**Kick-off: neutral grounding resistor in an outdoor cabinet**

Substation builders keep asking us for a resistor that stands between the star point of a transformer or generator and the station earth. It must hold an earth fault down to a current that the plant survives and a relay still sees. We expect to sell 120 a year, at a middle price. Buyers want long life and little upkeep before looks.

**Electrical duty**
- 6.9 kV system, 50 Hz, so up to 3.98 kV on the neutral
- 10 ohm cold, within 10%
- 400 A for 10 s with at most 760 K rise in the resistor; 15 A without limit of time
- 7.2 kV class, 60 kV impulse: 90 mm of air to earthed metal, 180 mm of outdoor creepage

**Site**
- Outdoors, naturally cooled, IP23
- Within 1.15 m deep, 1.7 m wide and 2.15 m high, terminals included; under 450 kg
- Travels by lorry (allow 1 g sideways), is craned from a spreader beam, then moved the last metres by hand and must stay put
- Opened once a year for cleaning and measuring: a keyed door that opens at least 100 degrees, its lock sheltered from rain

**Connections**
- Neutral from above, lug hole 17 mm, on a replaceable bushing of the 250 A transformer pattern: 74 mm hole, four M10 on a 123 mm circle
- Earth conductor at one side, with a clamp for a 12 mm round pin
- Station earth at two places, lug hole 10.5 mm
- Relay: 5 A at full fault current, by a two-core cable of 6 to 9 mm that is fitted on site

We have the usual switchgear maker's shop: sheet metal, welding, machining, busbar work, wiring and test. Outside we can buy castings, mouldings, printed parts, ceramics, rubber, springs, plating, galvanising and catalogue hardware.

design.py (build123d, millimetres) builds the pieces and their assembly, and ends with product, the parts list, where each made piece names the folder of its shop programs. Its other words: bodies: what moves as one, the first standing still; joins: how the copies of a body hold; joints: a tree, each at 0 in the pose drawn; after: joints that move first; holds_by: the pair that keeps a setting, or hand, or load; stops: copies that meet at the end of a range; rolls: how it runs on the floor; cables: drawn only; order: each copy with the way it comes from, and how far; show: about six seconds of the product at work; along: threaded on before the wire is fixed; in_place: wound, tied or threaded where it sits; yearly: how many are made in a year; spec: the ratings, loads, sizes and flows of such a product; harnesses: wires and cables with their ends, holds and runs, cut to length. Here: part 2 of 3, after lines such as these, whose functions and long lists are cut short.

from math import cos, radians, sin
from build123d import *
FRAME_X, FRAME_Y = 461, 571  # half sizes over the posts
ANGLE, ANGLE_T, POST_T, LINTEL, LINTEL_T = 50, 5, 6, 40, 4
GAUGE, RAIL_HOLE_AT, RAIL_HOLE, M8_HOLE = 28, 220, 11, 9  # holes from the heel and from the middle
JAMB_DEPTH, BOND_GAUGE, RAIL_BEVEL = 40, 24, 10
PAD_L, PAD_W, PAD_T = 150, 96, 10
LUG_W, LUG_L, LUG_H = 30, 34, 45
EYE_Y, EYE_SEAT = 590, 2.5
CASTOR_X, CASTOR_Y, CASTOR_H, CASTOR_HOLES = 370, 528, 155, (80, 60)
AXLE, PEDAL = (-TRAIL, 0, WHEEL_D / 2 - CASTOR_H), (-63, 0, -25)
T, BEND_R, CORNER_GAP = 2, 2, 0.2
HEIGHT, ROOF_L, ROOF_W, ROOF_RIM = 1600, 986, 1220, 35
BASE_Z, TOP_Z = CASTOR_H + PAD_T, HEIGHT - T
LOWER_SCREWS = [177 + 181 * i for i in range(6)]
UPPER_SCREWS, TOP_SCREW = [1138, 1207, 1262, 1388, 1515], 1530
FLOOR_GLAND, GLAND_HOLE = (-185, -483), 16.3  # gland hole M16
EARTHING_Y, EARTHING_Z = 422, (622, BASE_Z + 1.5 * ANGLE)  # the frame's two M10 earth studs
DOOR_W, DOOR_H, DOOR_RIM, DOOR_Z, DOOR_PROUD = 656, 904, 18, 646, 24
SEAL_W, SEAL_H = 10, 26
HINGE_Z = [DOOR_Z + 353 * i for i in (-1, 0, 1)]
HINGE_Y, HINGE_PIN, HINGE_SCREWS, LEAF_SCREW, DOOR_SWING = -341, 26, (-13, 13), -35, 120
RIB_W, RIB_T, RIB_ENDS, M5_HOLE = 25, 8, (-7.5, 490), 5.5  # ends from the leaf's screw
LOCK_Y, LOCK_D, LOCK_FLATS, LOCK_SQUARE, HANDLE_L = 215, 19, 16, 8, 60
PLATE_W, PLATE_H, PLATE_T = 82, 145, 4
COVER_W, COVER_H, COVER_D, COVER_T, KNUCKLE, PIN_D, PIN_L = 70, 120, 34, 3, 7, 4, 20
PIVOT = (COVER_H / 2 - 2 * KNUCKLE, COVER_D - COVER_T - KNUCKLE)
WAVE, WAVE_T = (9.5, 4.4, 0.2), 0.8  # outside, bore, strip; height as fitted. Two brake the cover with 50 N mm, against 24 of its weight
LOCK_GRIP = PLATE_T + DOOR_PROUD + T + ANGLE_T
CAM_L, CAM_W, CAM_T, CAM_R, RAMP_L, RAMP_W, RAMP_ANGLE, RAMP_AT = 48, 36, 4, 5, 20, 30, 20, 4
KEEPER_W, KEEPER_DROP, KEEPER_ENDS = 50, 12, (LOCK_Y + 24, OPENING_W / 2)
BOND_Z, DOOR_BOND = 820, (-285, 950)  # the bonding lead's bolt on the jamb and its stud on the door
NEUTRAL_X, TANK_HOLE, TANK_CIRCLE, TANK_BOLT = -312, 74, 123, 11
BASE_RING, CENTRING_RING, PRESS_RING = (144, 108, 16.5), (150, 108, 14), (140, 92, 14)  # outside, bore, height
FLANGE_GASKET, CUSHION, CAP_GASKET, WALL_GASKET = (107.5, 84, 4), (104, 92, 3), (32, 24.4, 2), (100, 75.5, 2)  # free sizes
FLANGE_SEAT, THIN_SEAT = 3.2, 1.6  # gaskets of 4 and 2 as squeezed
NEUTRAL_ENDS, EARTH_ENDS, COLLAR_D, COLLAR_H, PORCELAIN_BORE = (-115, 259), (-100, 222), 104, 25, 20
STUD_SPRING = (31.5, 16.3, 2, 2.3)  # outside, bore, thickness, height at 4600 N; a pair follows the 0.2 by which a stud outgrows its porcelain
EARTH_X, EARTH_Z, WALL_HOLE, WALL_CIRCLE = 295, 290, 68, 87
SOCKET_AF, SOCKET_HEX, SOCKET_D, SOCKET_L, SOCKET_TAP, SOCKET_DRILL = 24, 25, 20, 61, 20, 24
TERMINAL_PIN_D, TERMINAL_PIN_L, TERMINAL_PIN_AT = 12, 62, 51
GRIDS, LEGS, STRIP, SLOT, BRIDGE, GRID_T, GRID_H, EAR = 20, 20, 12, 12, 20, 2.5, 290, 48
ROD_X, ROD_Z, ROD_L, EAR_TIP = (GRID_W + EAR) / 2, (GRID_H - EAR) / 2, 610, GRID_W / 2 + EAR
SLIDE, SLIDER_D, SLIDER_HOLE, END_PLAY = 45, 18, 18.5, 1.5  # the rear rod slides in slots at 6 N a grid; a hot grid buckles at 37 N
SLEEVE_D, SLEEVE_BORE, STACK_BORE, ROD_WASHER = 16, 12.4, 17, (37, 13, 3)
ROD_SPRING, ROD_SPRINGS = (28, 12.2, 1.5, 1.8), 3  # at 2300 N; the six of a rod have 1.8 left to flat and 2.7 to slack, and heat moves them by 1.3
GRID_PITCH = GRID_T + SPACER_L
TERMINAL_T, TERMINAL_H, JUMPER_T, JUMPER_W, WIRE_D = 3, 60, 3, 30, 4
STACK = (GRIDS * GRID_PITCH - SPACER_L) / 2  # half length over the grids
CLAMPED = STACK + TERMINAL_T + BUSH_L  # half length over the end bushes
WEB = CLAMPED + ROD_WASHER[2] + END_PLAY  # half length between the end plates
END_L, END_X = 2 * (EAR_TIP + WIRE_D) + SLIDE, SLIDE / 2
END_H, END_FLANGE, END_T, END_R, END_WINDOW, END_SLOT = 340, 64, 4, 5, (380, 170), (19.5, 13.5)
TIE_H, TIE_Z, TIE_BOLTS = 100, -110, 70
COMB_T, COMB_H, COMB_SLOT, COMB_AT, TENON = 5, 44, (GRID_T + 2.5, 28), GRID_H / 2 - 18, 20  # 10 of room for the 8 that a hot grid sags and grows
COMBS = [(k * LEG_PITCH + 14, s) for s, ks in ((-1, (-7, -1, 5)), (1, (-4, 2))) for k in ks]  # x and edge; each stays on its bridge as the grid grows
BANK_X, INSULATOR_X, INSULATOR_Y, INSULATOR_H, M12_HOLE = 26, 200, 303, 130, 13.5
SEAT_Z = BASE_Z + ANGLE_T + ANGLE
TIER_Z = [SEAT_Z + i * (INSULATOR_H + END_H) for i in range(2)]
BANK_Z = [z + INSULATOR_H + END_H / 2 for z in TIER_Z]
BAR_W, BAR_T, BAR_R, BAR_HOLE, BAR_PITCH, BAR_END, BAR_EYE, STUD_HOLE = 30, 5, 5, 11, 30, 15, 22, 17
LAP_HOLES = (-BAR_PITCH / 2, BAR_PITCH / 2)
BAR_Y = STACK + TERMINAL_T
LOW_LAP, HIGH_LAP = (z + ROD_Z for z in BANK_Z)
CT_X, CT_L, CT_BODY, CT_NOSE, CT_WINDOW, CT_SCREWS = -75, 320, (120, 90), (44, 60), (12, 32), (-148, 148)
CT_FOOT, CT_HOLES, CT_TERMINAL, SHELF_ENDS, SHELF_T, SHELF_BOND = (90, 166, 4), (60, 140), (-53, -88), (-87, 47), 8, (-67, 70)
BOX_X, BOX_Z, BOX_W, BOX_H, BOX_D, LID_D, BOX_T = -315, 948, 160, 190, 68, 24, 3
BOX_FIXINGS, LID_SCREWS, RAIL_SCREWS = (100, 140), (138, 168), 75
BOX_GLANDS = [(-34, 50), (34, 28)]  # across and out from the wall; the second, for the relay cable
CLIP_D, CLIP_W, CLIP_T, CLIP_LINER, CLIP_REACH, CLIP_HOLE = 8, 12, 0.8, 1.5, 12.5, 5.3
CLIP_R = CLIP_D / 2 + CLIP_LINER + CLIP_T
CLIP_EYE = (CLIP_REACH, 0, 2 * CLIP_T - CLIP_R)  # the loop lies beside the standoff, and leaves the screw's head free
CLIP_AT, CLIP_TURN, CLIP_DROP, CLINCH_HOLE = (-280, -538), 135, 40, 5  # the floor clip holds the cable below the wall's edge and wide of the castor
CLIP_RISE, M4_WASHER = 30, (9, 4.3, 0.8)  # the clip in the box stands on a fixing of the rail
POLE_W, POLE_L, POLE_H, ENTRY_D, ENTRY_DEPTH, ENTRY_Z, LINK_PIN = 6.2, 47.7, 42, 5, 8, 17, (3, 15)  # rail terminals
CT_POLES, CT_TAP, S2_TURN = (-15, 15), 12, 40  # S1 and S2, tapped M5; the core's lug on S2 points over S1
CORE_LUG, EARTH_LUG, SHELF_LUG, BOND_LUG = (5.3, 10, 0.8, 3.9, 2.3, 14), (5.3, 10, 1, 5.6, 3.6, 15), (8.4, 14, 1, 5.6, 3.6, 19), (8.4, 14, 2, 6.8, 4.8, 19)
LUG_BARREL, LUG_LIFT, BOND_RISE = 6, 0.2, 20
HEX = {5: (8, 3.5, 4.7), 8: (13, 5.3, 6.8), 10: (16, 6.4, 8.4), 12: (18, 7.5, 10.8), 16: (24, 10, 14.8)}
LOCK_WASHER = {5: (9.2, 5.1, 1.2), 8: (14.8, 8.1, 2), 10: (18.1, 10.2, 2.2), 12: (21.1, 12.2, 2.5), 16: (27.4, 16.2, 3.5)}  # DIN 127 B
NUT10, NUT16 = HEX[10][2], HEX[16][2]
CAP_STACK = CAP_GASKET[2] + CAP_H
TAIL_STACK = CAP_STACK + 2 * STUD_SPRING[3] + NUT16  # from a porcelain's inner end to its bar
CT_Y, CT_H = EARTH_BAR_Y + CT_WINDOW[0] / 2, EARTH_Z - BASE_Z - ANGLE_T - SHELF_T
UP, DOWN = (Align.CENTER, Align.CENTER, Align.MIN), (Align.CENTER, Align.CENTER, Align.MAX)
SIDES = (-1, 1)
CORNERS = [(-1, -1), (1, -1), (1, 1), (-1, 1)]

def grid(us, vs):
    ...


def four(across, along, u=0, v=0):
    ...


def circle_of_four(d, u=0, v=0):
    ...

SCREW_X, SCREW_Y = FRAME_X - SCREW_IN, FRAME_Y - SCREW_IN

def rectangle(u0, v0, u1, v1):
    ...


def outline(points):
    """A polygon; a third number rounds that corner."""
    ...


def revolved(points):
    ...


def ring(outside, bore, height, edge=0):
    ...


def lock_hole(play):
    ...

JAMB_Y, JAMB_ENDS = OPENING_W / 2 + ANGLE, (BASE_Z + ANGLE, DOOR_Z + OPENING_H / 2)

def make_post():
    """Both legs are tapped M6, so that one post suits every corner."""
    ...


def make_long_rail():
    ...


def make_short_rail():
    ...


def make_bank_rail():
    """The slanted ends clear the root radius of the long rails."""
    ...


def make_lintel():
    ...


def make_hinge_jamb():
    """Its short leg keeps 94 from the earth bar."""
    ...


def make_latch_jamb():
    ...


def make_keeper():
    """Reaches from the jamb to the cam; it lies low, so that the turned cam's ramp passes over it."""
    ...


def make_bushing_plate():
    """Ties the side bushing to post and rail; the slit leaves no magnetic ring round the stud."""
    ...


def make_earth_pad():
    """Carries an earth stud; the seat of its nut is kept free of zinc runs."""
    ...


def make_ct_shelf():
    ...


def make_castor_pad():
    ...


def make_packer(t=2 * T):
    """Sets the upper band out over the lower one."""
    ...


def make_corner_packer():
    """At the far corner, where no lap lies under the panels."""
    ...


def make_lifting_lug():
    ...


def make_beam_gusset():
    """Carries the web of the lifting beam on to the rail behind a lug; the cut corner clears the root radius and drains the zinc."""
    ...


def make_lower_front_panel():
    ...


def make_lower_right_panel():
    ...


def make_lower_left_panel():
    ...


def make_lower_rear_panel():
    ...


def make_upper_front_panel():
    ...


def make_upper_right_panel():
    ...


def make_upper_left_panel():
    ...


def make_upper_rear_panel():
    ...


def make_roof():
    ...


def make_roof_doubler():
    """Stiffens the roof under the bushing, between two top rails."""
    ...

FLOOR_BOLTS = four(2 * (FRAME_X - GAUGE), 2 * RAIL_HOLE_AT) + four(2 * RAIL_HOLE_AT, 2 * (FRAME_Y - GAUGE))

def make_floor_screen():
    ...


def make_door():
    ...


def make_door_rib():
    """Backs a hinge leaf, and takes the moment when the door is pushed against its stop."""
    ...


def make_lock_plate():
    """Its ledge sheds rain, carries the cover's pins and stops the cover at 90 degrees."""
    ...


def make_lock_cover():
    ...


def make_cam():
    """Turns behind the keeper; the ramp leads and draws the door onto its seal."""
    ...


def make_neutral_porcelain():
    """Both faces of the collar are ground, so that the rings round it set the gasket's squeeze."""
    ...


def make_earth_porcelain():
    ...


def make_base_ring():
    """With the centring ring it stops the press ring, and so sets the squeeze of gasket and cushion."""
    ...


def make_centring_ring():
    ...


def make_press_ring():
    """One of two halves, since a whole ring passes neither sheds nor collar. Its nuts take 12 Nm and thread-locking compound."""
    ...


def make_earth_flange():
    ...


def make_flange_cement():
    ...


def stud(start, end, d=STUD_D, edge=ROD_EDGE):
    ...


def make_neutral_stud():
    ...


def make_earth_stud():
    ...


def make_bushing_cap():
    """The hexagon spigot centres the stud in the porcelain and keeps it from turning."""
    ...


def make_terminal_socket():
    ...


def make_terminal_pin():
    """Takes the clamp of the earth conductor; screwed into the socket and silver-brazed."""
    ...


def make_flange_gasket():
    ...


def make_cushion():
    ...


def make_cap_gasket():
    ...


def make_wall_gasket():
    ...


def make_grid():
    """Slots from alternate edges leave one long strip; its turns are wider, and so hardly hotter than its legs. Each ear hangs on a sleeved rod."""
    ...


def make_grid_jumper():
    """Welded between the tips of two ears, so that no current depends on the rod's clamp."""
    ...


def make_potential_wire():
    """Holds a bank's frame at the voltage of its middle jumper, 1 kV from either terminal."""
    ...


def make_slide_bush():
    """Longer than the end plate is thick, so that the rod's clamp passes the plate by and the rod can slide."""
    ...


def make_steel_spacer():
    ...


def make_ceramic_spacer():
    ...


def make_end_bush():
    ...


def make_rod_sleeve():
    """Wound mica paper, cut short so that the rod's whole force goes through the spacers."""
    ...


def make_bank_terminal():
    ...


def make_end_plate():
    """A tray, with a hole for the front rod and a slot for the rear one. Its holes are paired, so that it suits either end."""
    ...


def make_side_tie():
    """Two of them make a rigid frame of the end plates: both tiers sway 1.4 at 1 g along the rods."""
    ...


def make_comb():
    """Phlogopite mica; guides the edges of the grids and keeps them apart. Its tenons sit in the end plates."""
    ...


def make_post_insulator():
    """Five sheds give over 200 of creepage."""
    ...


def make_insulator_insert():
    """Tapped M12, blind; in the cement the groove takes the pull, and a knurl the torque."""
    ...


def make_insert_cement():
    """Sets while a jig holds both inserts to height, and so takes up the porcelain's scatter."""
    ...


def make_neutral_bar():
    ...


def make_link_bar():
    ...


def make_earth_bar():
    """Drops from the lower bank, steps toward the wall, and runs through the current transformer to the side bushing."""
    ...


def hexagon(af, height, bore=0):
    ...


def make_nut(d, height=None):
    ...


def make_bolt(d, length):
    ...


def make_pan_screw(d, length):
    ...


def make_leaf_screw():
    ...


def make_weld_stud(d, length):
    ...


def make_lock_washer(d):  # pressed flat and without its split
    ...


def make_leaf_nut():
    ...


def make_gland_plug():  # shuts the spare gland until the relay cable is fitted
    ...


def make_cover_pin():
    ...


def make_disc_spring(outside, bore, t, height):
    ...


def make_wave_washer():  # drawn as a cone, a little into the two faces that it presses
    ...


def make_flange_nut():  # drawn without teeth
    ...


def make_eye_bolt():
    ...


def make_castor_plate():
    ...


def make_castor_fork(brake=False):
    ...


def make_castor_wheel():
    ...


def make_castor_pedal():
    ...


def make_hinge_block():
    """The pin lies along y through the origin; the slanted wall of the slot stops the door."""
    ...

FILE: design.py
def make_hinge_leaf():
    with BuildPart() as leaf:
        with BuildSketch(Plane.XY.offset(6)), Locations((-32, 0)):
            RectangleRounded(32, 56, 3)
        extrude(amount=-8)
        fillet(leaf.edges().group_by(Axis.Z)[-1], 1.5)
        with BuildSketch(Plane.XZ):
            add(rectangle(-20, -1, -2, 6))
            Circle(5.8)
            Circle(3.05, mode=Mode.SUBTRACT)
        extrude(amount=10, both=True)
        with Locations((LEAF_SCREW, 0, 6)):
            CounterSinkHole(2.75, 5.6, counter_sink_angle=90)
    return leaf.part


def make_door_seal():  # a hollow section, drawn solid at its free height
    with BuildPart() as seal:
        with BuildSketch():
            RectangleRounded(DOOR_W - 2 * (T + BEND_R), DOOR_H - 2 * (T + BEND_R), 4)
            Rectangle(DOOR_W - 2 * (T + BEND_R + SEAL_W), DOOR_H - 2 * (T + BEND_R + SEAL_W), mode=Mode.SUBTRACT)
        extrude(amount=-SEAL_H)
    return seal.part


def make_lock_barrel():
    with BuildPart() as barrel:
        extrude(lock_hole(0), 0.2 - LOCK_GRIP)
        Cylinder(13, 3, align=UP)
        Hole(6.55)
    return barrel.part


def make_lock_knob():
    with BuildPart() as knob:
        add(revolved([(0, -LOCK_GRIP), (6.5, -LOCK_GRIP), (6.5, 3), (11, 3), (11, 25, 2), (0, 25)]))
        with BuildSketch(Plane.XY.offset(8)):
            SlotOverall(HANDLE_L, 8, rotation=90)
        extrude(amount=15)
        with Locations((0, 0, 25)):
            Box(2.3, 8, 20, mode=Mode.SUBTRACT)  # keyway
        with Locations((0, 0, -LOCK_GRIP)):
            Box(LOCK_SQUARE, LOCK_SQUARE, CAM_T - 0.4, align=DOWN)
            Cylinder(2.5, 24, mode=Mode.SUBTRACT)
    return knob.part


def make_ring_lug(hole, palm, t, barrel, bore, reach):
    with BuildPart() as lug:
        with BuildSketch():
            Circle(palm / 2)
            add(rectangle(0, -barrel / 2, reach, barrel / 2))
        extrude(amount=t)
        with Locations(Location((reach - LUG_BARREL / 2, 0, barrel / 2 + LUG_LIFT), (0, 90, 0))):
            Cylinder(barrel / 2, LUG_BARREL)
            Cylinder(bore / 2, LUG_BARREL, mode=Mode.SUBTRACT)
        Hole(hole / 2)
    return lug.part


def make_bond_lug():
    """Angled, so that the lead stands off door and jamb and swings wide of the seal and the doorway's edge."""
    hole, palm, t, barrel, bore, reach = BOND_LUG
    with BuildPart() as lug:
        with BuildSketch(), Locations((reach / 2, 0)):
            SlotCenterToCenter(reach, palm)
        extrude(amount=t)
        with Locations((reach, 0)):
            add(ring(barrel, bore, BOND_RISE))
        Hole(hole / 2)
    return lug.part


def make_clip_band():  # drawn shut
    with BuildPart() as band:
        with BuildSketch():
            Circle(CLIP_W / 2)
            add(rectangle(0, -CLIP_W / 2, CLIP_REACH, CLIP_W / 2))
        extrude(amount=2 * CLIP_T)
        with Locations(Location(CLIP_EYE, (90, 0, 0))):
            Cylinder(CLIP_R, CLIP_W)
            Hole(CLIP_R - CLIP_T)
        Hole(CLIP_HOLE / 2)
    return band.part


def make_clip_liner():
    return Pos(0, 0, -CLIP_W / 2 - 1) * ring(CLIP_D + 2 * CLIP_LINER, CLIP_D, CLIP_W + 2)


def make_rail_standoff():
    with BuildPart() as standoff:
        add(hexagon(7, CLIP_RISE))
        Cylinder(2, 8, align=DOWN)
        with Locations((0, 0, CLIP_RISE)):
            Hole(2, 10)
    return standoff.part


def make_box_base():
    with BuildPart() as box:
        with BuildSketch():
            RectangleRounded(BOX_W - 4, BOX_H - 4, 12)
        extrude(amount=BOX_D)
        with BuildSketch(Plane.XY.offset(BOX_D)):
            RectangleRounded(BOX_W + 2, BOX_H + 2, 14)
        extrude(amount=-6)
        with BuildSketch(Plane.XY.offset(BOX_T)):
            Rectangle(BOX_W - 4 - 2 * BOX_T, BOX_H - 4 - 2 * BOX_T)
            with Locations(*four(*LID_SCREWS)):
                Circle(10, mode=Mode.SUBTRACT)
        extrude(amount=BOX_D, mode=Mode.SUBTRACT)
        with Locations((0, 0, BOX_T)), GridLocations(RAIL_SCREWS, 0, 2, 1):
            add(ring(12, 4, 11))
        with Locations((0, 0, BOX_D)), Locations(*four(*LID_SCREWS)):
            Hole(2.5, 14)
        with Locations(*four(*BOX_FIXINGS)):
            Hole(2.75)
        with Locations(Plane.XZ.offset(BOX_H / 2)), Locations(*BOX_GLANDS):
            Hole(GLAND_HOLE / 2, 8)
    return box.part


def make_box_lid():
    with BuildPart() as lid:
        with BuildSketch():
            RectangleRounded(BOX_W, BOX_H, 13)
        extrude(amount=LID_D)
        chamfer(lid.edges().group_by(Axis.Z)[-1], 3)
        with BuildSketch():
            Rectangle(BOX_W - 4 - 2 * BOX_T, BOX_H - 4 - 2 * BOX_T)
            with Locations(*four(*LID_SCREWS)):
                RectangleRounded(28, 28, 10, mode=Mode.SUBTRACT)
        extrude(amount=LID_D - BOX_T, mode=Mode.SUBTRACT)
        with BuildSketch(Plane.XY.offset(LID_D)), Locations(*four(BOX_W, BOX_H)):
            RectangleRounded(44, 44, 9)
        extrude(amount=-5, mode=Mode.SUBTRACT)
        with Locations(*four(*LID_SCREWS)):
            Hole(2.75)
    return lid.part


def make_gland():
    with BuildPart() as gland:
        add(revolved([(0, -9), (8, -9), (8, 0), (9, 0), (9, 23, 4), (0, 23)]))
        with Locations((0, 0, 0), (0, 0, 8)):
            add(hexagon(19, 6))
        Hole(4)
    return gland.part


def make_din_rail():  # DIN rail 35 x 7.5, EN 60715
    half = [(13.5, 0), (13.5, 6.5), (17.5, 6.5), (17.5, 7.5), (12.5, 7.5), (12.5, 1)]
    with BuildPart() as rail:
        with BuildSketch(Plane.YZ):
            add(outline(half + [(-y, z) for y, z in reversed(half)]))
        extrude(amount=50, both=True)
        with BuildSketch(), GridLocations(25, 0, 4, 1):
            SlotOverall(15, 5.3)
        extrude(amount=1, mode=Mode.SUBTRACT)
    return rail.part


def rail_block(width, height):  # DIN foot
    half = [(0, 0), (17.6, 0), (17.6, -1.2), (16, -1.2), (16, -5.5), (POLE_L / 2, -5.5), (POLE_L / 2, height - 10.5), (16.7, height - 10.5), (16.7, height), (0, height)]
    with BuildPart() as block:
        with BuildSketch(Plane.YZ):
            add(outline(half))
            mirror(about=Plane.YZ)
        extrude(amount=width / 2, both=True)
    return block.part


def make_rail_terminal():
    """The upper clamp takes the transformer's core, the lower one the relay's; the shorting link plugs in between their screws."""
    with BuildPart() as terminal:
        add(rail_block(POLE_W, POLE_H))
        with Locations(*[Location((0, s * POLE_L / 2, ENTRY_Z), (-90 * s, 0, 0)) for s in SIDES]):
            Hole(ENTRY_D / 2, ENTRY_DEPTH)
        with Locations((0, 0, POLE_H)):
            Hole(LINK_PIN[0] / 2, LINK_PIN[1] + 1)
            with GridLocations(0, POLE_L / 2, 1, 2):
                Hole(2, ENTRY_DEPTH)
    return terminal.part


def make_shorting_link():  # closes the secondary until the relay is wired
    with BuildPart() as link:
        Box(2 * POLE_W - 1, 4, 8, align=UP)
        with GridLocations(POLE_W, 0, 2, 1):
            Cylinder(LINK_PIN[0] / 2, LINK_PIN[1], align=DOWN)
    return link.part


def make_current_transformer():  # CT window 32 x 12
    """The long noses insulate the bar from core and foot; a screw in each clamps the bar and joins it to the window's screen."""
    d, length = CT_BODY
    with BuildPart() as case:
        Cylinder(d / 2, length, rotation=(0, 90, 0))
        with Locations((0, 0, -CT_H)):
            Box(length, length, CT_H, align=UP)
            Box(*CT_FOOT, align=UP)
            with Locations(*four(*CT_HOLES)):
                Hole(RAIL_HOLE / 2)
        with BuildSketch(Plane.YZ), Locations(*grid(CT_POLES, CT_TERMINAL[1:])):  # secondary terminals, with brass inserts
            Circle(6)
        extrude(amount=CT_TERMINAL[0])
        with Locations(Plane.YZ.offset(CT_TERMINAL[0])), Locations(*grid(CT_POLES, CT_TERMINAL[1:])):
            Cylinder(2.5, CT_TAP, align=UP, mode=Mode.SUBTRACT)
        with BuildSketch(Plane.YZ):
            RectangleRounded(*CT_NOSE, 14)
        extrude(amount=CT_L / 2, both=True)
        Box(CT_L, *CT_WINDOW, mode=Mode.SUBTRACT)
        with Locations(Plane.XZ), Locations(*grid(CT_SCREWS, [0])):
            Cylinder(2, CT_NOSE[0], align=DOWN, mode=Mode.SUBTRACT)
    return case.part


# ---- Places

X, Y, Z = Vector(1, 0, 0), Vector(0, 1, 0), Vector(0, 0, 1)
FLIP = Rot(0, 180, 0)


def laid(origin, x, y):
    return Plane(origin, x_dir=x, z_dir=x.cross(y)).location


def at(base, places, z=0, turn=Location()):
    return [base * Pos(u, v, z) * turn for u, v in places]


def along(base, *zs):
    return [base * Pos(0, 0, z) for z in zs]


def in_series(seats, spring, count):
    """Disc springs stacked alternately; the last one's bore edge lies under the nut."""
    return [seat * (Pos(0, 0, i * spring[3]) if (count - i) % 2 else Pos(0, 0, (i + 1) * spring[3]) * FLIP) for i in range(count) for seat in seats]


def copies(piece, places):
    return [place * piece for place in places]


FRONT, REAR = laid((-FRAME_X, 0, 0), -Y, Z), laid((FRAME_X, 0, 0), Y, Z)
RIGHT, LEFT = laid((0, -FRAME_Y, 0), X, Z), laid((0, FRAME_Y, 0), -X, Z)
UPPER_OUT = Pos(0, 0, 3 * T)
SEAMS = [FRONT * Pos(SCREW_Y, 0), RIGHT * Pos(SCREW_X, 0), FRONT * Pos(-SCREW_Y, 0)]
BUTTS = [LEFT * Pos(-SCREW_X, 0), REAR * Pos(SCREW_Y, 0)]
TOP_FIXINGS = [RIGHT * Pos(-SCREW_X, TOP_SCREW), LEFT * Pos(SCREW_X, TOP_SCREW)]
LEVELS = ((BASE_Z, Z), (TOP_Z, -Z))
CASTORS = [Pos(a * CASTOR_X, b * CASTOR_Y, CASTOR_H) for a, b in CORNERS]
FORKS = [castor * Rot(0, 0, 90) for castor in CASTORS]
WHEELS = [fork * Location(AXLE, (90, 0, 0)) for fork in FORKS]
PEDALS = [fork * Pos(PEDAL) for fork in FORKS[2:]]
RAIL_SEATS = at(Location(), FLOOR_BOLTS, BASE_Z + ANGLE_T) + at(Location(), FLOOR_BOLTS[:4], TOP_Z - ANGLE_T, FLIP)
CASTOR_SEATS = [p for castor in CASTORS for p in at(castor, four(*CASTOR_HOLES), -3, FLIP)]
EYES = [(0, -EYE_Y), (0, EYE_Y)]
EARTH_POINTS = [wall * Pos(-EARTHING_Y, z) for wall, z in zip((FRONT, REAR), EARTHING_Z)]

DOOR = FRONT * Pos(0, DOOR_Z, DOOR_PROUD)
HINGES = at(FRONT, grid([-HINGE_Y], HINGE_Z), T + HINGE_PIN)
LEAF_BACKS = [hinge * Pos(LEAF_SCREW, 0, DOOR_PROUD - HINGE_PIN - T) * FLIP for hinge in HINGES]
LOCK = DOOR * Pos(-LOCK_Y, 0, T + PLATE_T)
COVER_PIN = LOCK * Pos(0, *PIVOT) * Rot(0, 90, 0)
CT = Pos(CT_X, CT_Y, EARTH_Z)
CT_SEATS = at(CT, four(*CT_HOLES), CT_FOOT[2] - CT_H)
BONDS = [laid((-FRAME_X - DOOR_PROUD, *DOOR_BOND), -Z, Y), laid((BOND_GAUGE - FRAME_X, ANGLE_T - JAMB_Y, BOND_Z), -Z, -X), CT * laid((*SHELF_BOND, -CT_H), -X, -Y)]
BOND_LUGS = along(BONDS[0], 2) + [BONDS[1]]
S1, S2 = (CT * laid((CT_TERMINAL[0], y, CT_TERMINAL[1]), -Y, Z) for y in CT_POLES)
S2_EARTH, CORE_LUGS = S2 * Rot(0, 0, 180), [S1, S2 * Location((0, 0, EARTH_LUG[2]), S2_TURN)]

BANKS = [laid((BANK_X, 0, z), X, Z) for z in BANK_Z]
RODS = [bank * Pos(s * ROD_X, ROD_Z) for bank in BANKS for s in SIDES]
ROD_ENDS = [rod * turn for rod in RODS for turn in (FLIP, Location())]
ROD_SEATS = [end * Pos(0, 0, WEB + END_T + END_PLAY + ROD_WASHER[2]) for end in ROD_ENDS]
ROD_NUTS = [seat * Pos(0, 0, ROD_SPRINGS * ROD_SPRING[3]) for seat in ROD_SEATS]
TIES = [bank * laid((END_X + s * END_L / 2, TIE_Z, 0), -s * Z, Y) for bank in BANKS for s in SIDES]
TIE_HOLES = [p for tie in TIES for p in at(tie, four(2 * INSULATOR_Y, TIE_BOLTS))]
GAPS = [GRID_T - STACK + i * GRID_PITCH for i in range(GRIDS - 1)]
INSULATORS = [place for z in TIER_Z for place in at(Location(), four(2 * INSULATOR_X, 2 * INSULATOR_Y, BANK_X), z)]
INSULATOR_ENDS = [post * FLIP for post in INSULATORS] + [post * Pos(0, 0, INSULATOR_H) for post in INSULATORS]
INSULATOR_SEATS = [end * Pos(0, 0, ANGLE_T if i < 4 else END_T) for i, end in enumerate(INSULATOR_ENDS)]
LAPS = [laid((NEUTRAL_X, s * STACK, z + dz), s * X, Z) for z in (LOW_LAP, HIGH_LAP) for s in SIDES for dz in LAP_HOLES]

TANK = Pos(NEUTRAL_X, 0, HEIGHT)
NEUTRAL = TANK * Pos(0, 0, FLANGE_SEAT)
WALL = RIGHT * Pos(EARTH_X, EARTH_Z, T)
EARTH = WALL * Pos(0, 0, THIN_SEAT)
TIPS = [NEUTRAL * Pos(0, 0, NEUTRAL_ENDS[1]), EARTH * Pos(0, 0, EARTH_ENDS[1])]
TAILS = [NEUTRAL * Pos(0, 0, NEUTRAL_ENDS[0]) * FLIP, EARTH * Pos(0, 0, EARTH_ENDS[0]) * FLIP]
NEUTRAL_TIP, EARTH_TIP = (tip * Pos(0, 0, CAP_STACK) for tip in TIPS)
SOCKET = EARTH_TIP * Pos(0, 0, NUT16 + 11)

BOX = RIGHT * Pos(BOX_X, BOX_Z, T)
DIN_FACE = BOX * Pos(0, 0, BOX_T + 18.5)
GLANDS = [BOX * Location((u, 2 - BOX_H / 2, out), (90, 0, 0)) for u, out in BOX_GLANDS] + [Pos(*FLOOR_GLAND, BASE_Z - T) * FLIP]
POLES = at(DIN_FACE, grid((-POLE_W / 2, POLE_W / 2), [0]))
RAIL_FIXINGS = at(DIN_FACE, grid((-RAIL_SCREWS / 2, RAIL_SCREWS / 2), [0]), -6.5)
CLIPS = [Location((*CLIP_AT, BASE_Z - T - CLIP_DROP), CLIP_TURN) * FLIP, RAIL_FIXINGS[0] * Location((0, 0, M4_WASHER[2] + CLIP_RISE), 180)]
CLIP_EYES = [clip * Location(CLIP_EYE, (90, 0, 0)) for clip in CLIPS]
WIRING_SEATS = [lug * Pos(0, 0, CORE_LUG[2]) for lug in CORE_LUGS] + along(CLIPS[0], 2 * CLIP_T)

if __name__ == "__main__":
    assembly = Compound(children=[
        *copies(make_post(), [Pos(a * FRAME_X, b * FRAME_Y) * Rot(0, 0, 90 * i) for i, (a, b) in enumerate(CORNERS)]),  # Post
        *copies(make_long_rail(), [laid((s * FRAME_X, 0, z), -s * X, up) for z, up in LEVELS for s in SIDES] + [laid((-ANGLE / 2, 0, TOP_Z), X, -Z)]),  # Long rail
        *copies(make_short_rail(), [laid((0, s * FRAME_Y, z), -s * Y, up) for z, up in LEVELS for s in SIDES]),  # Short rail
        *copies(make_bank_rail(), [laid((0, s * INSULATOR_Y - GAUGE, SEAT_Z), Y, -Z) for s in SIDES]),  # Bank rail
        laid((-FRAME_X, 0, JAMB_ENDS[1]), X, Z) * make_lintel(),  # Lintel
        laid((-FRAME_X, -JAMB_Y, 2 * DOOR_Z), Y, X) * make_hinge_jamb(),  # Hinge jamb
        laid((-FRAME_X, JAMB_Y, 0), -Y, X) * make_latch_jamb(),  # Latch jamb
        laid((ANGLE_T / 2 - FRAME_X, 0, DOOR_Z - KEEPER_DROP), Z, X) * make_keeper(),  # Keeper
        WALL * Pos(0, 0, -T - ANGLE_T) * make_bushing_plate(),  # Bushing plate
        *copies(make_earth_pad(), [laid((s * (FRAME_X - ANGLE_T / 2), 0, z), Z, -s * X) for s, z in zip(SIDES, EARTHING_Z)]),  # Earth pad
        CT * Pos(0, 0, -CT_H - SHELF_T) * make_ct_shelf(),  # CT shelf
        *copies(make_castor_pad(), [laid((a * FRAME_X, b * FRAME_Y, BASE_Z - PAD_T / 2), -a * X, -b * Y) for a, b in CORNERS]),  # Castor pad
        *copies(make_packer(), [seam * Location((0, 0, T), (-90, 0, 0)) for seam in SEAMS]),  # Packer
        *copies(make_corner_packer(), [butt * Location((0, 0, 1.5 * T), (-90, 0, 0)) for butt in BUTTS]),  # Corner packer
        *copies(make_lifting_lug(), [laid((0, s * FRAME_Y, TOP_Z - LUG_H / 2), s * X, s * Y) for s in SIDES]),  # Lifting lug
        *copies(make_beam_gusset(), [laid(((ANGLE_T - ANGLE) / 2, s * (FRAME_Y - ANGLE_T), TOP_Z - ANGLE_T), -s * Y, -Z) for s in SIDES]),  # Beam gusset

        FRONT * make_lower_front_panel(),  # Lower front panel
        RIGHT * make_lower_right_panel(),  # Lower right panel
        LEFT * make_lower_left_panel(),  # Lower left panel
        REAR * make_lower_rear_panel(),  # Lower rear panel
        FRONT * UPPER_OUT * make_upper_front_panel(),  # Upper front panel
        RIGHT * UPPER_OUT * make_upper_right_panel(),  # Upper right panel
        LEFT * UPPER_OUT * make_upper_left_panel(),  # Upper left panel
        REAR * UPPER_OUT * make_upper_rear_panel(),  # Upper rear panel
        *copies(make_pan_screw(6, 12), [seam * Pos(0, z, t) for seams, t in ((SEAMS, 2 * T), (BUTTS, T)) for seam in seams for z in LOWER_SCREWS]),  # Lower screw
        *copies(make_pan_screw(6, 16), [seam * Pos(0, z, 4 * T) for seam in SEAMS + BUTTS for z in UPPER_SCREWS] + [p * Pos(0, 0, 4 * T) for p in TOP_FIXINGS]),  # Upper screw
        *copies(ring(12, 6.4, 3 * T), TOP_FIXINGS),  # Panel spacer
        Pos(0, 0, BASE_Z - T) * make_floor_screen(),  # Floor screen
        *copies(make_bolt(8, 20), at(Location(), FLOOR_BOLTS, BASE_Z - T, FLIP)),  # Floor bolt
        *copies(ring(16, 8.4, 1.6), RAIL_SEATS),  # Rail washer
        *copies(make_nut(8), [seat * Pos(0, 0, 1.6) for seat in RAIL_SEATS[:8]]),  # Floor nut
        Pos(0, 0, TOP_Z) * make_roof(),  # Roof
        Pos(0, 0, TOP_Z) * make_roof_doubler(),  # Roof doubler
        *copies(make_weld_stud(8, 16), at(Location(), FLOOR_BOLTS[:4], TOP_Z, FLIP) + BONDS[:1]),  # Weld stud
        *copies(make_nut(8), [seat * Pos(0, 0, 1.6) for seat in RAIL_SEATS[8:]] + along(BONDS[0], 6)),  # Stud nut
        *copies(ring(34, 25, 3), at(Location(), EYES, HEIGHT)),  # Eye seal
        *copies(ring(24, 13, EYE_SEAT), at(Location(), EYES, HEIGHT)),  # Eye washer
        *copies(make_eye_bolt(), at(Location(), EYES, HEIGHT + EYE_SEAT, Rot(0, 0, 90))),  # Eye bolt
        *copies(make_lock_washer(12), at(Location(), EYES, TOP_Z - LUG_H, FLIP)),  # Eye lock washer
        *copies(make_nut(12), at(Location(), EYES, TOP_Z - LUG_H - 2.5, FLIP)),  # Eye nut
        *copies(make_bolt(10, 35), [p * Pos(0, 0, -ANGLE_T) * FLIP for p in EARTH_POINTS]),  # Earthing bolt
        *copies(make_nut(10), [p * Pos(0, 0, z) for p in EARTH_POINTS for z in (0, NUT10 + 4.2)]),  # Earthing nut
        *copies(make_lock_washer(10), [p * Pos(0, 0, NUT10 + 2) for p in EARTH_POINTS]),  # Earthing lock washer
        *copies(ring(20, 10.5, 2), [p * Pos(0, 0, NUT10) for p in EARTH_POINTS]),  # Earthing washer

        *copies(make_castor_plate(), CASTORS[:2]),  # Castor plate
        *copies(make_castor_fork(), FORKS[:2]),  # Castor fork
        *copies(make_castor_wheel(), WHEELS[:2]),  # Castor wheel
        *copies(make_castor_plate(), CASTORS[2:]),  # Braked castor plate
        *copies(make_castor_fork(brake=True), FORKS[2:]),  # Braked castor fork
        *copies(make_castor_wheel(), WHEELS[2:]),  # Braked castor wheel
        *copies(make_castor_pedal(), PEDALS),  # Braked castor pedal
        *copies(make_lock_washer(8), CASTOR_SEATS),  # Castor lock washer
        *copies(make_bolt(8, 14), [seat * Pos(0, 0, 2) for seat in CASTOR_SEATS]),  # Castor bolt

        DOOR * make_door(),  # Door
        *copies(make_door_rib(), [leaf * Location((0, 0, RIB_T / 2)) * laid((0, 0, 0), Y, Z) for leaf in LEAF_BACKS]),  # Door rib
        DOOR * make_door_seal(),  # Door seal
        *copies(make_hinge_block(), HINGES),  # Hinge block
        *copies(make_hinge_leaf(), HINGES),  # Hinge leaf
        *copies(make_pan_screw(6, 20), [p for hinge in HINGES for p in at(hinge, grid([0], HINGE_SCREWS), -HINGE_PIN - T - ANGLE_T, FLIP)]),  # Hinge screw
        *copies(make_leaf_screw(), [hinge * Pos(LEAF_SCREW, 0, 6) for hinge in HINGES]),  # Leaf screw
        *copies(make_leaf_nut(), [leaf * Pos(0, 0, RIB_T) for leaf in LEAF_BACKS]),  # Leaf nut
        LOCK * make_lock_plate(),  # Lock plate
        LOCK * make_lock_cover(),  # Lock cover
        *copies(make_cover_pin(), along(COVER_PIN, -COVER_W / 2, COVER_W / 2 - PIN_L)),  # Cover pin
        *copies(make_wave_washer(), along(COVER_PIN, *[s * (COVER_W / 2 - COVER_T - WAVE_T / 2) for s in SIDES])),  # Wave washer
        LOCK * make_lock_barrel(),  # Lock barrel
        LOCK * make_lock_knob(),  # Lock knob
        LOCK * Pos(0, 0, -PLATE_T - T) * FLIP * hexagon(24, 4, LOCK_D),  # Lock nut
        LOCK * Pos(0, 0, -LOCK_GRIP - CAM_T) * Rot(0, 0, 180) * make_cam(),  # Cam
        LOCK * Pos(0, 0, -LOCK_GRIP - CAM_T) * FLIP * ring(15, 5.3, 1.2),  # Cam washer
        LOCK * Pos(0, 0, -LOCK_GRIP - CAM_T - 1.2) * FLIP * make_lock_washer(5),  # Cam lock washer
        LOCK * Pos(0, 0, -LOCK_GRIP - CAM_T - 2.4) * FLIP * make_pan_screw(5, 12),  # Cam screw
        BONDS[0] * ring(20, 10.5, 2),  # Bond washer
        *copies(make_bond_lug(), BOND_LUGS),  # Bond lug
        *copies(ring(15, 8.4, 2), [bond * Pos(0, 0, z) for bond, z in zip(BONDS, (4, 2, SHELF_LUG[2]))]),  # Bond lock washer
        BONDS[1] * Pos(0, 0, 4) * make_bolt(8, 20),  # Bond bolt
        BONDS[1] * Pos(0, 0, -ANGLE_T) * FLIP * make_nut(8),  # Bond nut

        *copies(make_post_insulator(), INSULATORS),  # Post insulator
        *copies(make_insulator_insert(), [end * FLIP for end in INSULATOR_ENDS]),  # Insulator insert
        *copies(make_insert_cement(), [end * FLIP for end in INSULATOR_ENDS]),  # Insert cement
        *copies(ring(24, 13, 2.5), INSULATOR_SEATS),  # Insulator washer
        *copies(make_lock_washer(12), [seat * Pos(0, 0, 2.5) for seat in INSULATOR_SEATS]),  # Insulator lock washer
        *copies(make_bolt(12, 25), [seat * Pos(0, 0, 5) for seat in INSULATOR_SEATS]),  # Insulator bolt
        *copies(make_end_plate(), [bank * Rot(turn, 0, 0) * Pos(END_X, 0, -WEB - END_T) for bank in BANKS for turn in (0, 180)]),  # End plate
        *copies(make_side_tie(), TIES),  # Side tie
        *copies(make_bolt(8, 20), [hole * Pos(0, 0, END_T) for hole in TIE_HOLES]),  # Tie bolt
        *copies(make_flange_nut(), [hole * Pos(0, 0, -END_T) * FLIP for hole in TIE_HOLES]),  # Tie nut
        *copies(stud(-ROD_L, 0, 12, 0.6), [rod * Pos(0, 0, ROD_L / 2) for rod in RODS]),  # Tie rod
        *copies(make_rod_sleeve(), [rod * Pos(0, 0, END_PLAY - CLAMPED) for rod in RODS]),  # Rod sleeve
        *copies(make_grid(), [bank * Pos(0, 0, i * GRID_PITCH - STACK) for bank in BANKS for i in range(GRIDS)]),  # Grid
        *copies(make_grid_jumper(), [bank * Pos((EAR_TIP - JUMPER_T / 2) * (-1) ** i, ROD_Z, z) for bank in BANKS for i, z in enumerate(GAPS)]),  # Grid jumper

        *copies(make_potential_wire(), [Pos(BANK_X - EAR_TIP - WIRE_D / 2, 0, z) for z in BANK_Z]),  # Potential wire
        *copies(make_steel_spacer(), [bank * Pos(ROD_X * (-1) ** i, ROD_Z, z) for bank in BANKS for i, z in enumerate(GAPS)]),  # Steel spacer
        *copies(make_ceramic_spacer(), [bank * Pos(-ROD_X * (-1) ** i, ROD_Z, z) for bank in BANKS for i, z in enumerate(GAPS)]),  # Ceramic spacer
        *copies(make_bank_terminal(), [p for rod in RODS[::2] for p in along(rod, -BAR_Y, STACK)]),  # Bank terminal
        *copies(ring(30, 17, 3), [p for rod in RODS[1::2] for p in along(rod, -BAR_Y, STACK)]),  # Stack washer
        *copies(make_end_bush(), [end * Pos(0, 0, BAR_Y) for end in ROD_ENDS]),  # End bush
        *copies(ring(*ROD_WASHER), [end * Pos(0, 0, CLAMPED) for end in ROD_ENDS] + [seat * FLIP for seat in ROD_SEATS]),  # Rod washer
        *copies(make_slide_bush(), [end * Pos(0, 0, WEB - END_PLAY) for end in ROD_ENDS]),  # Slide bush
        *copies(make_disc_spring(*ROD_SPRING), in_series(ROD_SEATS, ROD_SPRING, ROD_SPRINGS)),  # Disc spring
        *copies(make_nut(12), ROD_NUTS),  # Rod nut
        *copies(make_nut(12, 6), [nut * Pos(0, 0, HEX[12][2]) for nut in ROD_NUTS]),  # Rod lock nut
        *copies(make_comb(), [bank * laid((x, s * COMB_AT, 0), Z, s * Y) for bank in BANKS for x, s in COMBS]),  # Comb

        Pos(NEUTRAL_X, 0) * make_neutral_bar(),  # Neutral bar
        laid((NEUTRAL_X, BAR_Y, (LOW_LAP + HIGH_LAP) / 2), -X, Z) * make_link_bar(),  # Link bar
        Pos(NEUTRAL_X, 0) * make_earth_bar(),  # Earth bar
        *copies(ring(20, 10.5, 2), [lap * Pos(0, 0, -TERMINAL_T - BAR_T) * FLIP for lap in LAPS]),  # Bar washer
        *copies(make_bolt(10, 25), [lap * Pos(0, 0, -TERMINAL_T - BAR_T - 2) * FLIP for lap in LAPS]),  # Bar bolt
        *copies(ring(23, 10.5, 2.5), LAPS),  # Conical washer
        *copies(make_nut(10), [lap * Pos(0, 0, 2.5) for lap in LAPS]),  # Bar nut

        NEUTRAL * make_neutral_porcelain(),  # Neutral porcelain
        NEUTRAL * make_neutral_stud(),  # Neutral stud
        TANK * make_flange_gasket(),  # Flange gasket
        NEUTRAL * Pos(0, 0, COLLAR_H) * make_cushion(),  # Cushion
        TANK * make_base_ring(),  # Base ring
        TANK * Pos(0, 0, BASE_RING[2]) * make_centring_ring(),  # Centring ring
        *copies(make_press_ring(), [TANK * Location((0, 0, BASE_RING[2] + CENTRING_RING[2]), turn) for turn in (0, 180)]),  # Press ring
        *copies(make_weld_stud(10, 55), at(TANK, circle_of_four(TANK_CIRCLE))),  # Ring stud
        *copies(make_nut(10), at(TANK, circle_of_four(TANK_CIRCLE), BASE_RING[2] + CENTRING_RING[2] + PRESS_RING[2])),  # Ring nut
        EARTH * make_earth_porcelain(),  # Earth porcelain
        EARTH * make_earth_stud(),  # Earth stud
        EARTH * make_earth_flange(),  # Earth flange
        EARTH * make_flange_cement(),  # Flange cement
        WALL * make_wall_gasket(),  # Wall gasket
        *copies(make_pan_screw(6, 20), at(WALL, circle_of_four(WALL_CIRCLE), -T - ANGLE_T, FLIP)),  # Flange screw
        *copies(make_cap_gasket(), TIPS + TAILS),  # Cap gasket
        *copies(make_bushing_cap(), [end * Pos(0, 0, CAP_GASKET[2]) for end in TIPS + TAILS]),  # Bushing cap
        *copies(make_disc_spring(*STUD_SPRING), in_series([tail * Pos(0, 0, CAP_STACK) for tail in TAILS], STUD_SPRING, 2)),  # Stud spring
        *copies(make_nut(16), [tail * Pos(0, 0, TAIL_STACK + z) for z in (-NUT16, BAR_T + 3 + LOCK_WASHER[16][2]) for tail in TAILS] + [EARTH_TIP]),  # Contact nut
        *copies(make_lock_washer(16), [tail * Pos(0, 0, TAIL_STACK + BAR_T + 3) for tail in TAILS]),  # Spring washer
        *copies(make_nut(16, 8), along(NEUTRAL_TIP, 0, 11) + along(EARTH_TIP, NUT16 + 3)),  # Terminal nut
        *copies(ring(30, 17, 3), along(NEUTRAL_TIP, 8) + along(EARTH_TIP, NUT16) + [tail * Pos(0, 0, TAIL_STACK + BAR_T) for tail in TAILS]),  # Terminal washer
        SOCKET * make_terminal_socket(),  # Terminal socket
        SOCKET * Location((0, SOCKET_D / 2 - 1, TERMINAL_PIN_AT), (90, 0, 0)) * make_terminal_pin(),  # Terminal pin

        BOX * make_box_base(),  # Box base
        BOX * Pos(0, 0, BOX_D) * make_box_lid(),  # Box lid
        *copies(make_pan_screw(5, 30), at(BOX, four(*LID_SCREWS), BOX_D + LID_D - 5)),  # Lid screw
        *copies(ring(10, 5.7, 1), at(BOX, four(*BOX_FIXINGS), BOX_T)),  # Bonded washer
        *copies(make_pan_screw(5, 12), at(BOX, four(*BOX_FIXINGS), BOX_T + 1)),  # Box screw
        *copies(make_nut(5), at(BOX, four(*BOX_FIXINGS), -T, FLIP)),  # Box nut
        DIN_FACE * Pos(0, 0, -7.5) * make_din_rail(),  # DIN rail
        RAIL_FIXINGS[0] * Pos(0, 0, M4_WASHER[2]) * make_rail_standoff(),  # Rail standoff
        *copies(ring(*M4_WASHER), RAIL_FIXINGS[:1] + along(CLIPS[1], 2 * CLIP_T)),  # Standoff washer
        *copies(make_pan_screw(4, 10), RAIL_FIXINGS[1:] + along(CLIPS[1], 2 * CLIP_T + M4_WASHER[2])),  # Rail screw
        *copies(make_rail_terminal(), POLES),  # Rail terminal
        DIN_FACE * Pos(0, 0, POLE_H) * make_shorting_link(),  # Shorting link
        *copies(rail_block(8, 30), at(DIN_FACE, grid((-10.2, 10.2), [0]))),  # End stop
        *copies(make_gland(), GLANDS),  # Gland
        GLANDS[1] * make_gland_plug(),  # Gland plug
        *copies(hexagon(22, 5, 16), [gland * Pos(0, 0, -wall) * FLIP for gland, wall in zip(GLANDS, (BOX_T, BOX_T, T))]),  # Gland nut
        CT * make_current_transformer(),  # Current transformer
        *copies(make_pan_screw(4, 25), [CT * Location((x, BAR_T - CT_WINDOW[0] / 2 + 25, 0), (-90, 0, 0)) for x in CT_SCREWS]),  # CT screw
        *copies(ring(18, 8.4, 2), CT_SEATS),  # CT washer
        *copies(make_bolt(8, 14), [seat * Pos(0, 0, 2) for seat in CT_SEATS] + along(BONDS[2], SHELF_LUG[2] + 2)),  # CT bolt
        BONDS[2] * make_ring_lug(*SHELF_LUG),  # Shelf lug
        S2_EARTH * make_ring_lug(*EARTH_LUG),  # Earth lug
        *copies(make_ring_lug(*CORE_LUG), CORE_LUGS),  # Core lug
        *copies(ring(10, 5.3, 1), WIRING_SEATS),  # Wiring washer
        *copies(make_lock_washer(5), [seat * Pos(0, 0, 1) for seat in WIRING_SEATS]),  # Wiring lock washer
        *copies(make_pan_screw(5, 12), [seat * Pos(0, 0, 2.2) for seat in WIRING_SEATS]),  # Wiring screw
        Pos(*CLIP_AT, BASE_Z) * FLIP * stud(0, 12, CLINCH_HOLE, 0.3),  # Clinch stud
        CLIPS[0] * FLIP * hexagon(8, CLIP_DROP, 5),  # Floor standoff
        *copies(make_clip_band(), CLIPS),  # Clip band
        *copies(make_clip_liner(), CLIP_EYES),  # Clip liner
    ])


# ---- Product

def n(piece, first, last=None):
    return [f"{piece}-{i}" for i in range(first, (last or first) + 1)]


def put(names, way, travel=60):
    return {"put": names, "from": list(way), "travel": travel}


def led(names, *moves):
    return {"put": names, "path": [list(move) for move in moves]}


def point(place, x=0, y=0, z=0):
    return list((place * Pos(x, y, z)).position)


def heading(place, x=0, y=0, z=0):
    return list(Vector(point(place, x, y, z)) - place.position)


def lug_end(on, lug, place, sizes):
    hole, _, _, barrel, _, reach = sizes
    return {"on": on, "drawn": lug, "by": f"ring M{int(hole)}", "at": point(place, reach, 0, barrel / 2 + LUG_LIFT), "out": heading(place, x=1), "row": heading(place, z=1)}


def on_axis(place, z, **more):
    return {"at": point(place, z=z), "along": heading(place, z=1), **more}


def thread(male, d, pitch, start, end, places=((0, 0),)):
    return [{"male": male, "d": d, "pitch": pitch, "from": [u, v, start], "to": [u, v, end]} for u, v in places]


def made(material, finish, *names):
    return {name: {"folder": name.lower().replace(" ", "_"), "material": material, "finish": finish} for name in names}


def standard(size, *names, **more):
    return {name: {"bought": size, "material": "stainless steel A2", "finish": "stainless steel", **more} for name in names}


def unit(sold_as, material, finish, grams, **more):
    return {"bought": sold_as, "material": material, "finish": finish, "grams": grams, **more}


def lock_washers(d, grams, *names):
    outside, bore, t = LOCK_WASHER[d]
    return {name: unit(f"spring lock washer M{d}, DIN 127 B, {bore} x {outside} x {t}", "stainless spring steel 301", "stainless steel", grams) for name in names}


def end_grid_steps(k, i):
    """Terminal k is welded to grid i on the bench."""
    return [{"group": f"end grid {k}", "steps": [{"put": n("Grid", i)}, put(n("Bank terminal", k), -X, 200)]}, put([f"@end grid {k}"], -Y, ROD_L)]


def bank_steps(b):
    """Stacks bank b from its +y end, clamps it, frames it and welds its jumpers."""
    steps = [{"put": n("Tie rod", 2 * b + 1, 2 * b + 2)}, put(n("Rod sleeve", 2 * b + 1, 2 * b + 2), -Y, ROD_L),
             put(n("End bush", 4 * b + 1) + n("End bush", 4 * b + 3), Y, 120), put(n("Stack washer", 2 * b + 1), -Y, ROD_L), *end_grid_steps(2 * b + 1, b * GRIDS + 1)]
    for i in range(1, GRIDS):
        steps.append(put(n("Steel spacer", b * (GRIDS - 1) + i) + n("Ceramic spacer", b * (GRIDS - 1) + i), -Y, ROD_L))
        steps += [put(n("Grid", b * GRIDS + i + 1), -Y, ROD_L)] if i < GRIDS - 1 else end_grid_steps(2 * b + 2, (b + 1) * GRIDS)
    steps += [put(n("Stack washer", 2 * b + 2), -Y, 120), put(n("End bush", 4 * b + 2) + n("End bush", 4 * b + 4), -Y, 120),
              put(n("Comb", 5 * b + 1, 5 * b + 3), -Z), put(n("Comb", 5 * b + 4, 5 * b + 5), Z)]
    for k, way in ((1, Y), (2, -Y)):
        fittings = [put(n(piece, i + 4 * b + k) + n(piece, i + 4 * b + k + 2), way) for piece, i in ROD_FITTINGS]
        steps += [*fittings[:2], put(n("End plate", 2 * b + k), way), *fittings[2:]]
    jumpers = n("Grid jumper", b * (GRIDS - 1) + 1, (b + 1) * (GRIDS - 1))
    for k, way in ((2 * b, -X), (2 * b + 1, X)):
        steps += [put(n("Side tie", k + 1), way), put(n("Tie bolt", 4 * k + 1, 4 * k + 4), way),
                  *[led(n("Tie nut", 4 * k + i), -20 * way, 80 * s * Z.cross(way)) for i, (s, _) in enumerate(CORNERS, 1)]]
    return steps + [put(jumpers[::2], X), put(jumpers[1::2], -X), put(n("Potential wire", b + 1), Z, 300)]


def bank_welds(b):
    grids, jumpers = n("Grid", b * GRIDS + 1, (b + 1) * GRIDS), n("Grid jumper", b * (GRIDS - 1) + 1, (b + 1) * (GRIDS - 1))
    return [*zip(jumpers, grids), *zip(jumpers, grids[1:]), *zip(n("Bank terminal", 2 * b + 1, 2 * b + 2), (grids[0], grids[-1])),
            *grid(n("Potential wire", b + 1), (jumpers[GRIDS // 2 - 1], f"Side tie-{2 * b + 1}"))]


def insert_steps(i, way):
    return [put(n("Insulator insert", i), way), {"put": n("Insert cement", i), "in_place": "poured"}]


def insulator_bolts(first, way):
    return [led(n(piece, first + k, first + k + 1), 30 * way, out) for piece in INSULATOR_FIXINGS for k, out in ((0, -400 * Y), (2, 400 * Y))]


def lap_bolts(first, way):
    return [led(n(piece, first, first + 1), 30 * side * way, -70 * X, -80 * Z, -200 * X) for piece, side in (("Bar washer", 1), ("Bar bolt", 1), ("Conical washer", -1), ("Bar nut", -1))]


def stud_steps(name, k, way):
    """The outer cap is soldered to the stud; the inner nut draws both caps onto their gaskets."""
    return [put(n("Cap gasket", k), way), {"group": name, "steps": [{"put": n(name, 1)}, put(n("Bushing cap", k), way)]}, put(["@" + name], way, 500),
            put(n("Cap gasket", k + 2), -way, 80), put(n("Bushing cap", k + 2), -way, 100),
            *[put(names, -way, 80) for names in (n("Stud spring", k), n("Stud spring", k + 2), n("Contact nut", k))]]


def under_nose(names):
    return led(names, -30 * X, 35 * Z, -300 * Y)


def under_rim(piece, way, drop=17):
    return led(n(piece, 1), -drop * Z, 100 * way)


CASTOR = "black swivel castor 125 x 37, ribbed polyurethane tread, plate 100 x 85, 200 kg"
BRAKED = "black swivel castor with brake 125 x 37, ribbed polyurethane tread, plate 100 x 85, 200 kg"
HINGE = "cabinet hinge for surface-mounted doors, 120 degrees, zinc die-cast, steel pin 6"
QUARTER_TURN = f"quarter-turn lock M19, keyed T handle {HANDLE_L}, square 8, grip 35"
P_CLIP = "P-clip 8 mm, band 12 wide, rubber-lined stainless steel, M5"
BRASS = {"material": "brass", "finish": "nickel"}
POST_RAILS = [(1, 1), (2, 1), (2, 2), (1, 2)]  # the long and the short base rail at each post
INSULATOR_FIXINGS = ("Insulator washer", "Insulator lock washer", "Insulator bolt")
WIRING_FIXINGS = ("Wiring washer", "Wiring lock washer", "Wiring screw")
ROD_FITTINGS = [("Rod washer", 0), ("Slide bush", 0), ("Rod washer", 8), *[("Disc spring", 8 * i) for i in range(ROD_SPRINGS)], ("Rod nut", 0), ("Rod lock nut", 0)]
SEAM_WAYS = (-X, -Y, -X, Y, X)
CORES, SECONDARY_AMPS = [(1, "red"), (2, "black")], 5
CLAD = "Upper screw-27"  # the red cable hangs coiled under the floor until the walls are fast

product = {
    "name": "Neutral grounding resistor",
    "yearly": 120,
    "pieces": {
        **made("mild steel S235", "zinc steel", "Post", "Long rail", "Short rail", "Bank rail", "Lintel", "Hinge jamb", "Latch jamb", "Keeper",
               "Bushing plate", "Earth pad", "CT shelf", "Castor pad", "Packer", "Corner packer", "Lifting lug", "Beam gusset"),
        **made("stainless steel 304", "stainless steel", *[f"{band} {side} panel" for band in ("Lower", "Upper") for side in ("front", "right", "left", "rear")],
               "Roof", "Roof doubler", "Door", "Door rib", "Cam", "End plate", "Side tie", "Steel spacer", "Grid jumper", "Potential wire", "Bank terminal"),
        **made("galvanised steel DX51D", "zinc steel", "Floor screen"),
        **made("kanthal FeCrAl", "stainless steel", "Grid"),
        **made("ceramic steatite", "white ceramic", "Ceramic spacer", "End bush"),
        **made("porcelain", "#3a1714 glaze", "Neutral porcelain", "Earth porcelain", "Post insulator"),
        **made("insulation winding", "#b9a377 mica", "Rod sleeve"),
        **made("mica sheet", "#b9a377 mica", "Comb"),
        **made("copper ETP", "tin", "Neutral bar", "Link bar", "Earth bar", "Neutral stud", "Earth stud", "Terminal pin"),
        **made("brass C360", "tin", "Bushing cap", "Terminal socket"),
        **made("free-cutting steel 11SMnPb30", "zinc steel", "Insulator insert"),
        **made("phosphor bronze", "bronze", "Slide bush"),
        **made("aluminium 6061-T6", "#161616 anodised", "Base ring", "Press ring"),
        **made("aluminium 6061-T6", "aluminium", "Centring ring", "Earth flange"),
        **made("cement", "grey", "Flange cement", "Insert cement"),
        **made("silicone", "black rubber", "Flange gasket", "Cushion", "Wall gasket"),
        **made("aramid paper", "black", "Cap gasket"),
        **made("PA12", "#ffb900 paint", "Lock plate", "Lock cover"),
        **standard("ISO7045 M6x12", "Lower screw"),
        **standard("ISO7045 M6x16", "Upper screw"),
        **standard("ISO7045 M6x20", "Hinge screw", "Flange screw"),
        **standard("ISO7045 M5x30", "Lid screw"),
        **standard("ISO7045 M5x12", "Box screw", "Cam screw", "Wiring screw"),
        **standard("ISO7045 M4x25", "CT screw"),
        **standard("ISO7045 M4x10", "Rail screw"),
        **standard("ISO10642 M5x25", "Leaf screw"),
        **standard("ISO4017 M8x14", "Castor bolt", "CT bolt"),
        **standard("ISO4017 M8x20", "Floor bolt", "Bond bolt", "Tie bolt"),
        **standard("ISO4017 M10x25", "Bar bolt"),
        **standard("ISO4017 M10x35", "Earthing bolt"),
        **standard("ISO4017 M12x25", "Insulator bolt"),
        **standard("ISO4032 M5", "Box nut"),
        **standard("ISO7040 M5", "Leaf nut"),
        **standard("ISO4032 M8", "Floor nut", "Stud nut", "Bond nut"),
        **standard("ISO4032 M10", "Earthing nut", "Bar nut", "Ring nut"),
        **standard("ISO4032 M12", "Eye nut", "Rod nut"),
        **standard("ISO4035 M12", "Rod lock nut"),
        **standard("ISO4032 M16", "Contact nut", **BRASS),
        **standard("ISO4035 M16", "Terminal nut", **BRASS),
        **standard("ISO7089 M10", "Earthing washer", "Bar washer", "Bond washer"),
        **standard("ISO7089 M4", "Standoff washer"),
        **standard("ISO7089 M5", "Wiring washer"),
        **standard("STUD M5x12", "Clinch stud"),
        **standard("ISO7089 M8", "Rail washer"),
        **standard("ISO7089 M12", "Insulator washer", "Eye washer"),
        **standard("ISO7089 M16", "Stack washer"),
        **standard("ISO7089 M16", "Terminal washer", **BRASS),
        **standard(f"ROD M12x{ROD_L}", "Tie rod"),
        "Cover pin": unit("slotted spring pin ISO 8752 4 x 20, heavy duty, stainless", "stainless spring steel 301", "stainless steel", 1.2),
        "Bond lock washer": unit("serrated lock washer M8, DIN 6798 A, 8.4 x 15, 2 high as pressed", "stainless spring steel 301", "stainless steel", 0.8),  # drawn without teeth
        "Wave washer": unit("light stainless wave washer 9.5 x 4.4 x 0.2, free height 1.5, 25 N at 0.8", "stainless spring steel 301", "stainless steel", 0.1, flexible=True),
        "Cam washer": unit("large washer ISO 7093 M5", "stainless steel A2", "stainless steel", 1.4),
        "Rod washer": unit("large washer ISO 7093 M12, 37 x 3", "stainless steel A2", "stainless steel", 22),
        "Tie nut": unit("serrated flange nut M8, DIN 6923, stainless A2", "stainless steel A2", "stainless steel", 8, threads=thread(False, 8, 1.25, 0, 8)),
        "CT washer": unit("conical spring washer DIN 6796 M8", "stainless spring steel 301", "stainless steel", 3.1),  # drawn flat
        "Conical washer": unit("conical spring washer DIN 6796 M10", "stainless spring steel 301", "stainless steel", 6.5),  # drawn flat
        **lock_washers(5, 0.4, "Cam lock washer", "Wiring lock washer"), **lock_washers(8, 1.6, "Castor lock washer"), **lock_washers(10, 2.5, "Earthing lock washer"),
        **lock_washers(12, 3.8, "Insulator lock washer", "Eye lock washer"), **lock_washers(16, 10, "Spring washer"),
        "Bonded washer": unit("bonded seal M5, 5.7 x 10 x 1, nitrile", "stainless steel A2", "stainless steel", 0.4),
        "Gland plug": unit("sealing plug 8 for cable glands", "PA6", "dark grey plastic", 1.2),
        "Disc spring": unit("stainless disc spring 28 x 12.2 x 1.5, free height 2.25, 2300 N as fitted", "stainless spring steel 301", "stainless steel", 5.9),
        "Stud spring": unit("stainless disc spring 31.5 x 16.3 x 2, free height 2.75, 4600 N as fitted", "stainless spring steel 301", "stainless steel", 9),
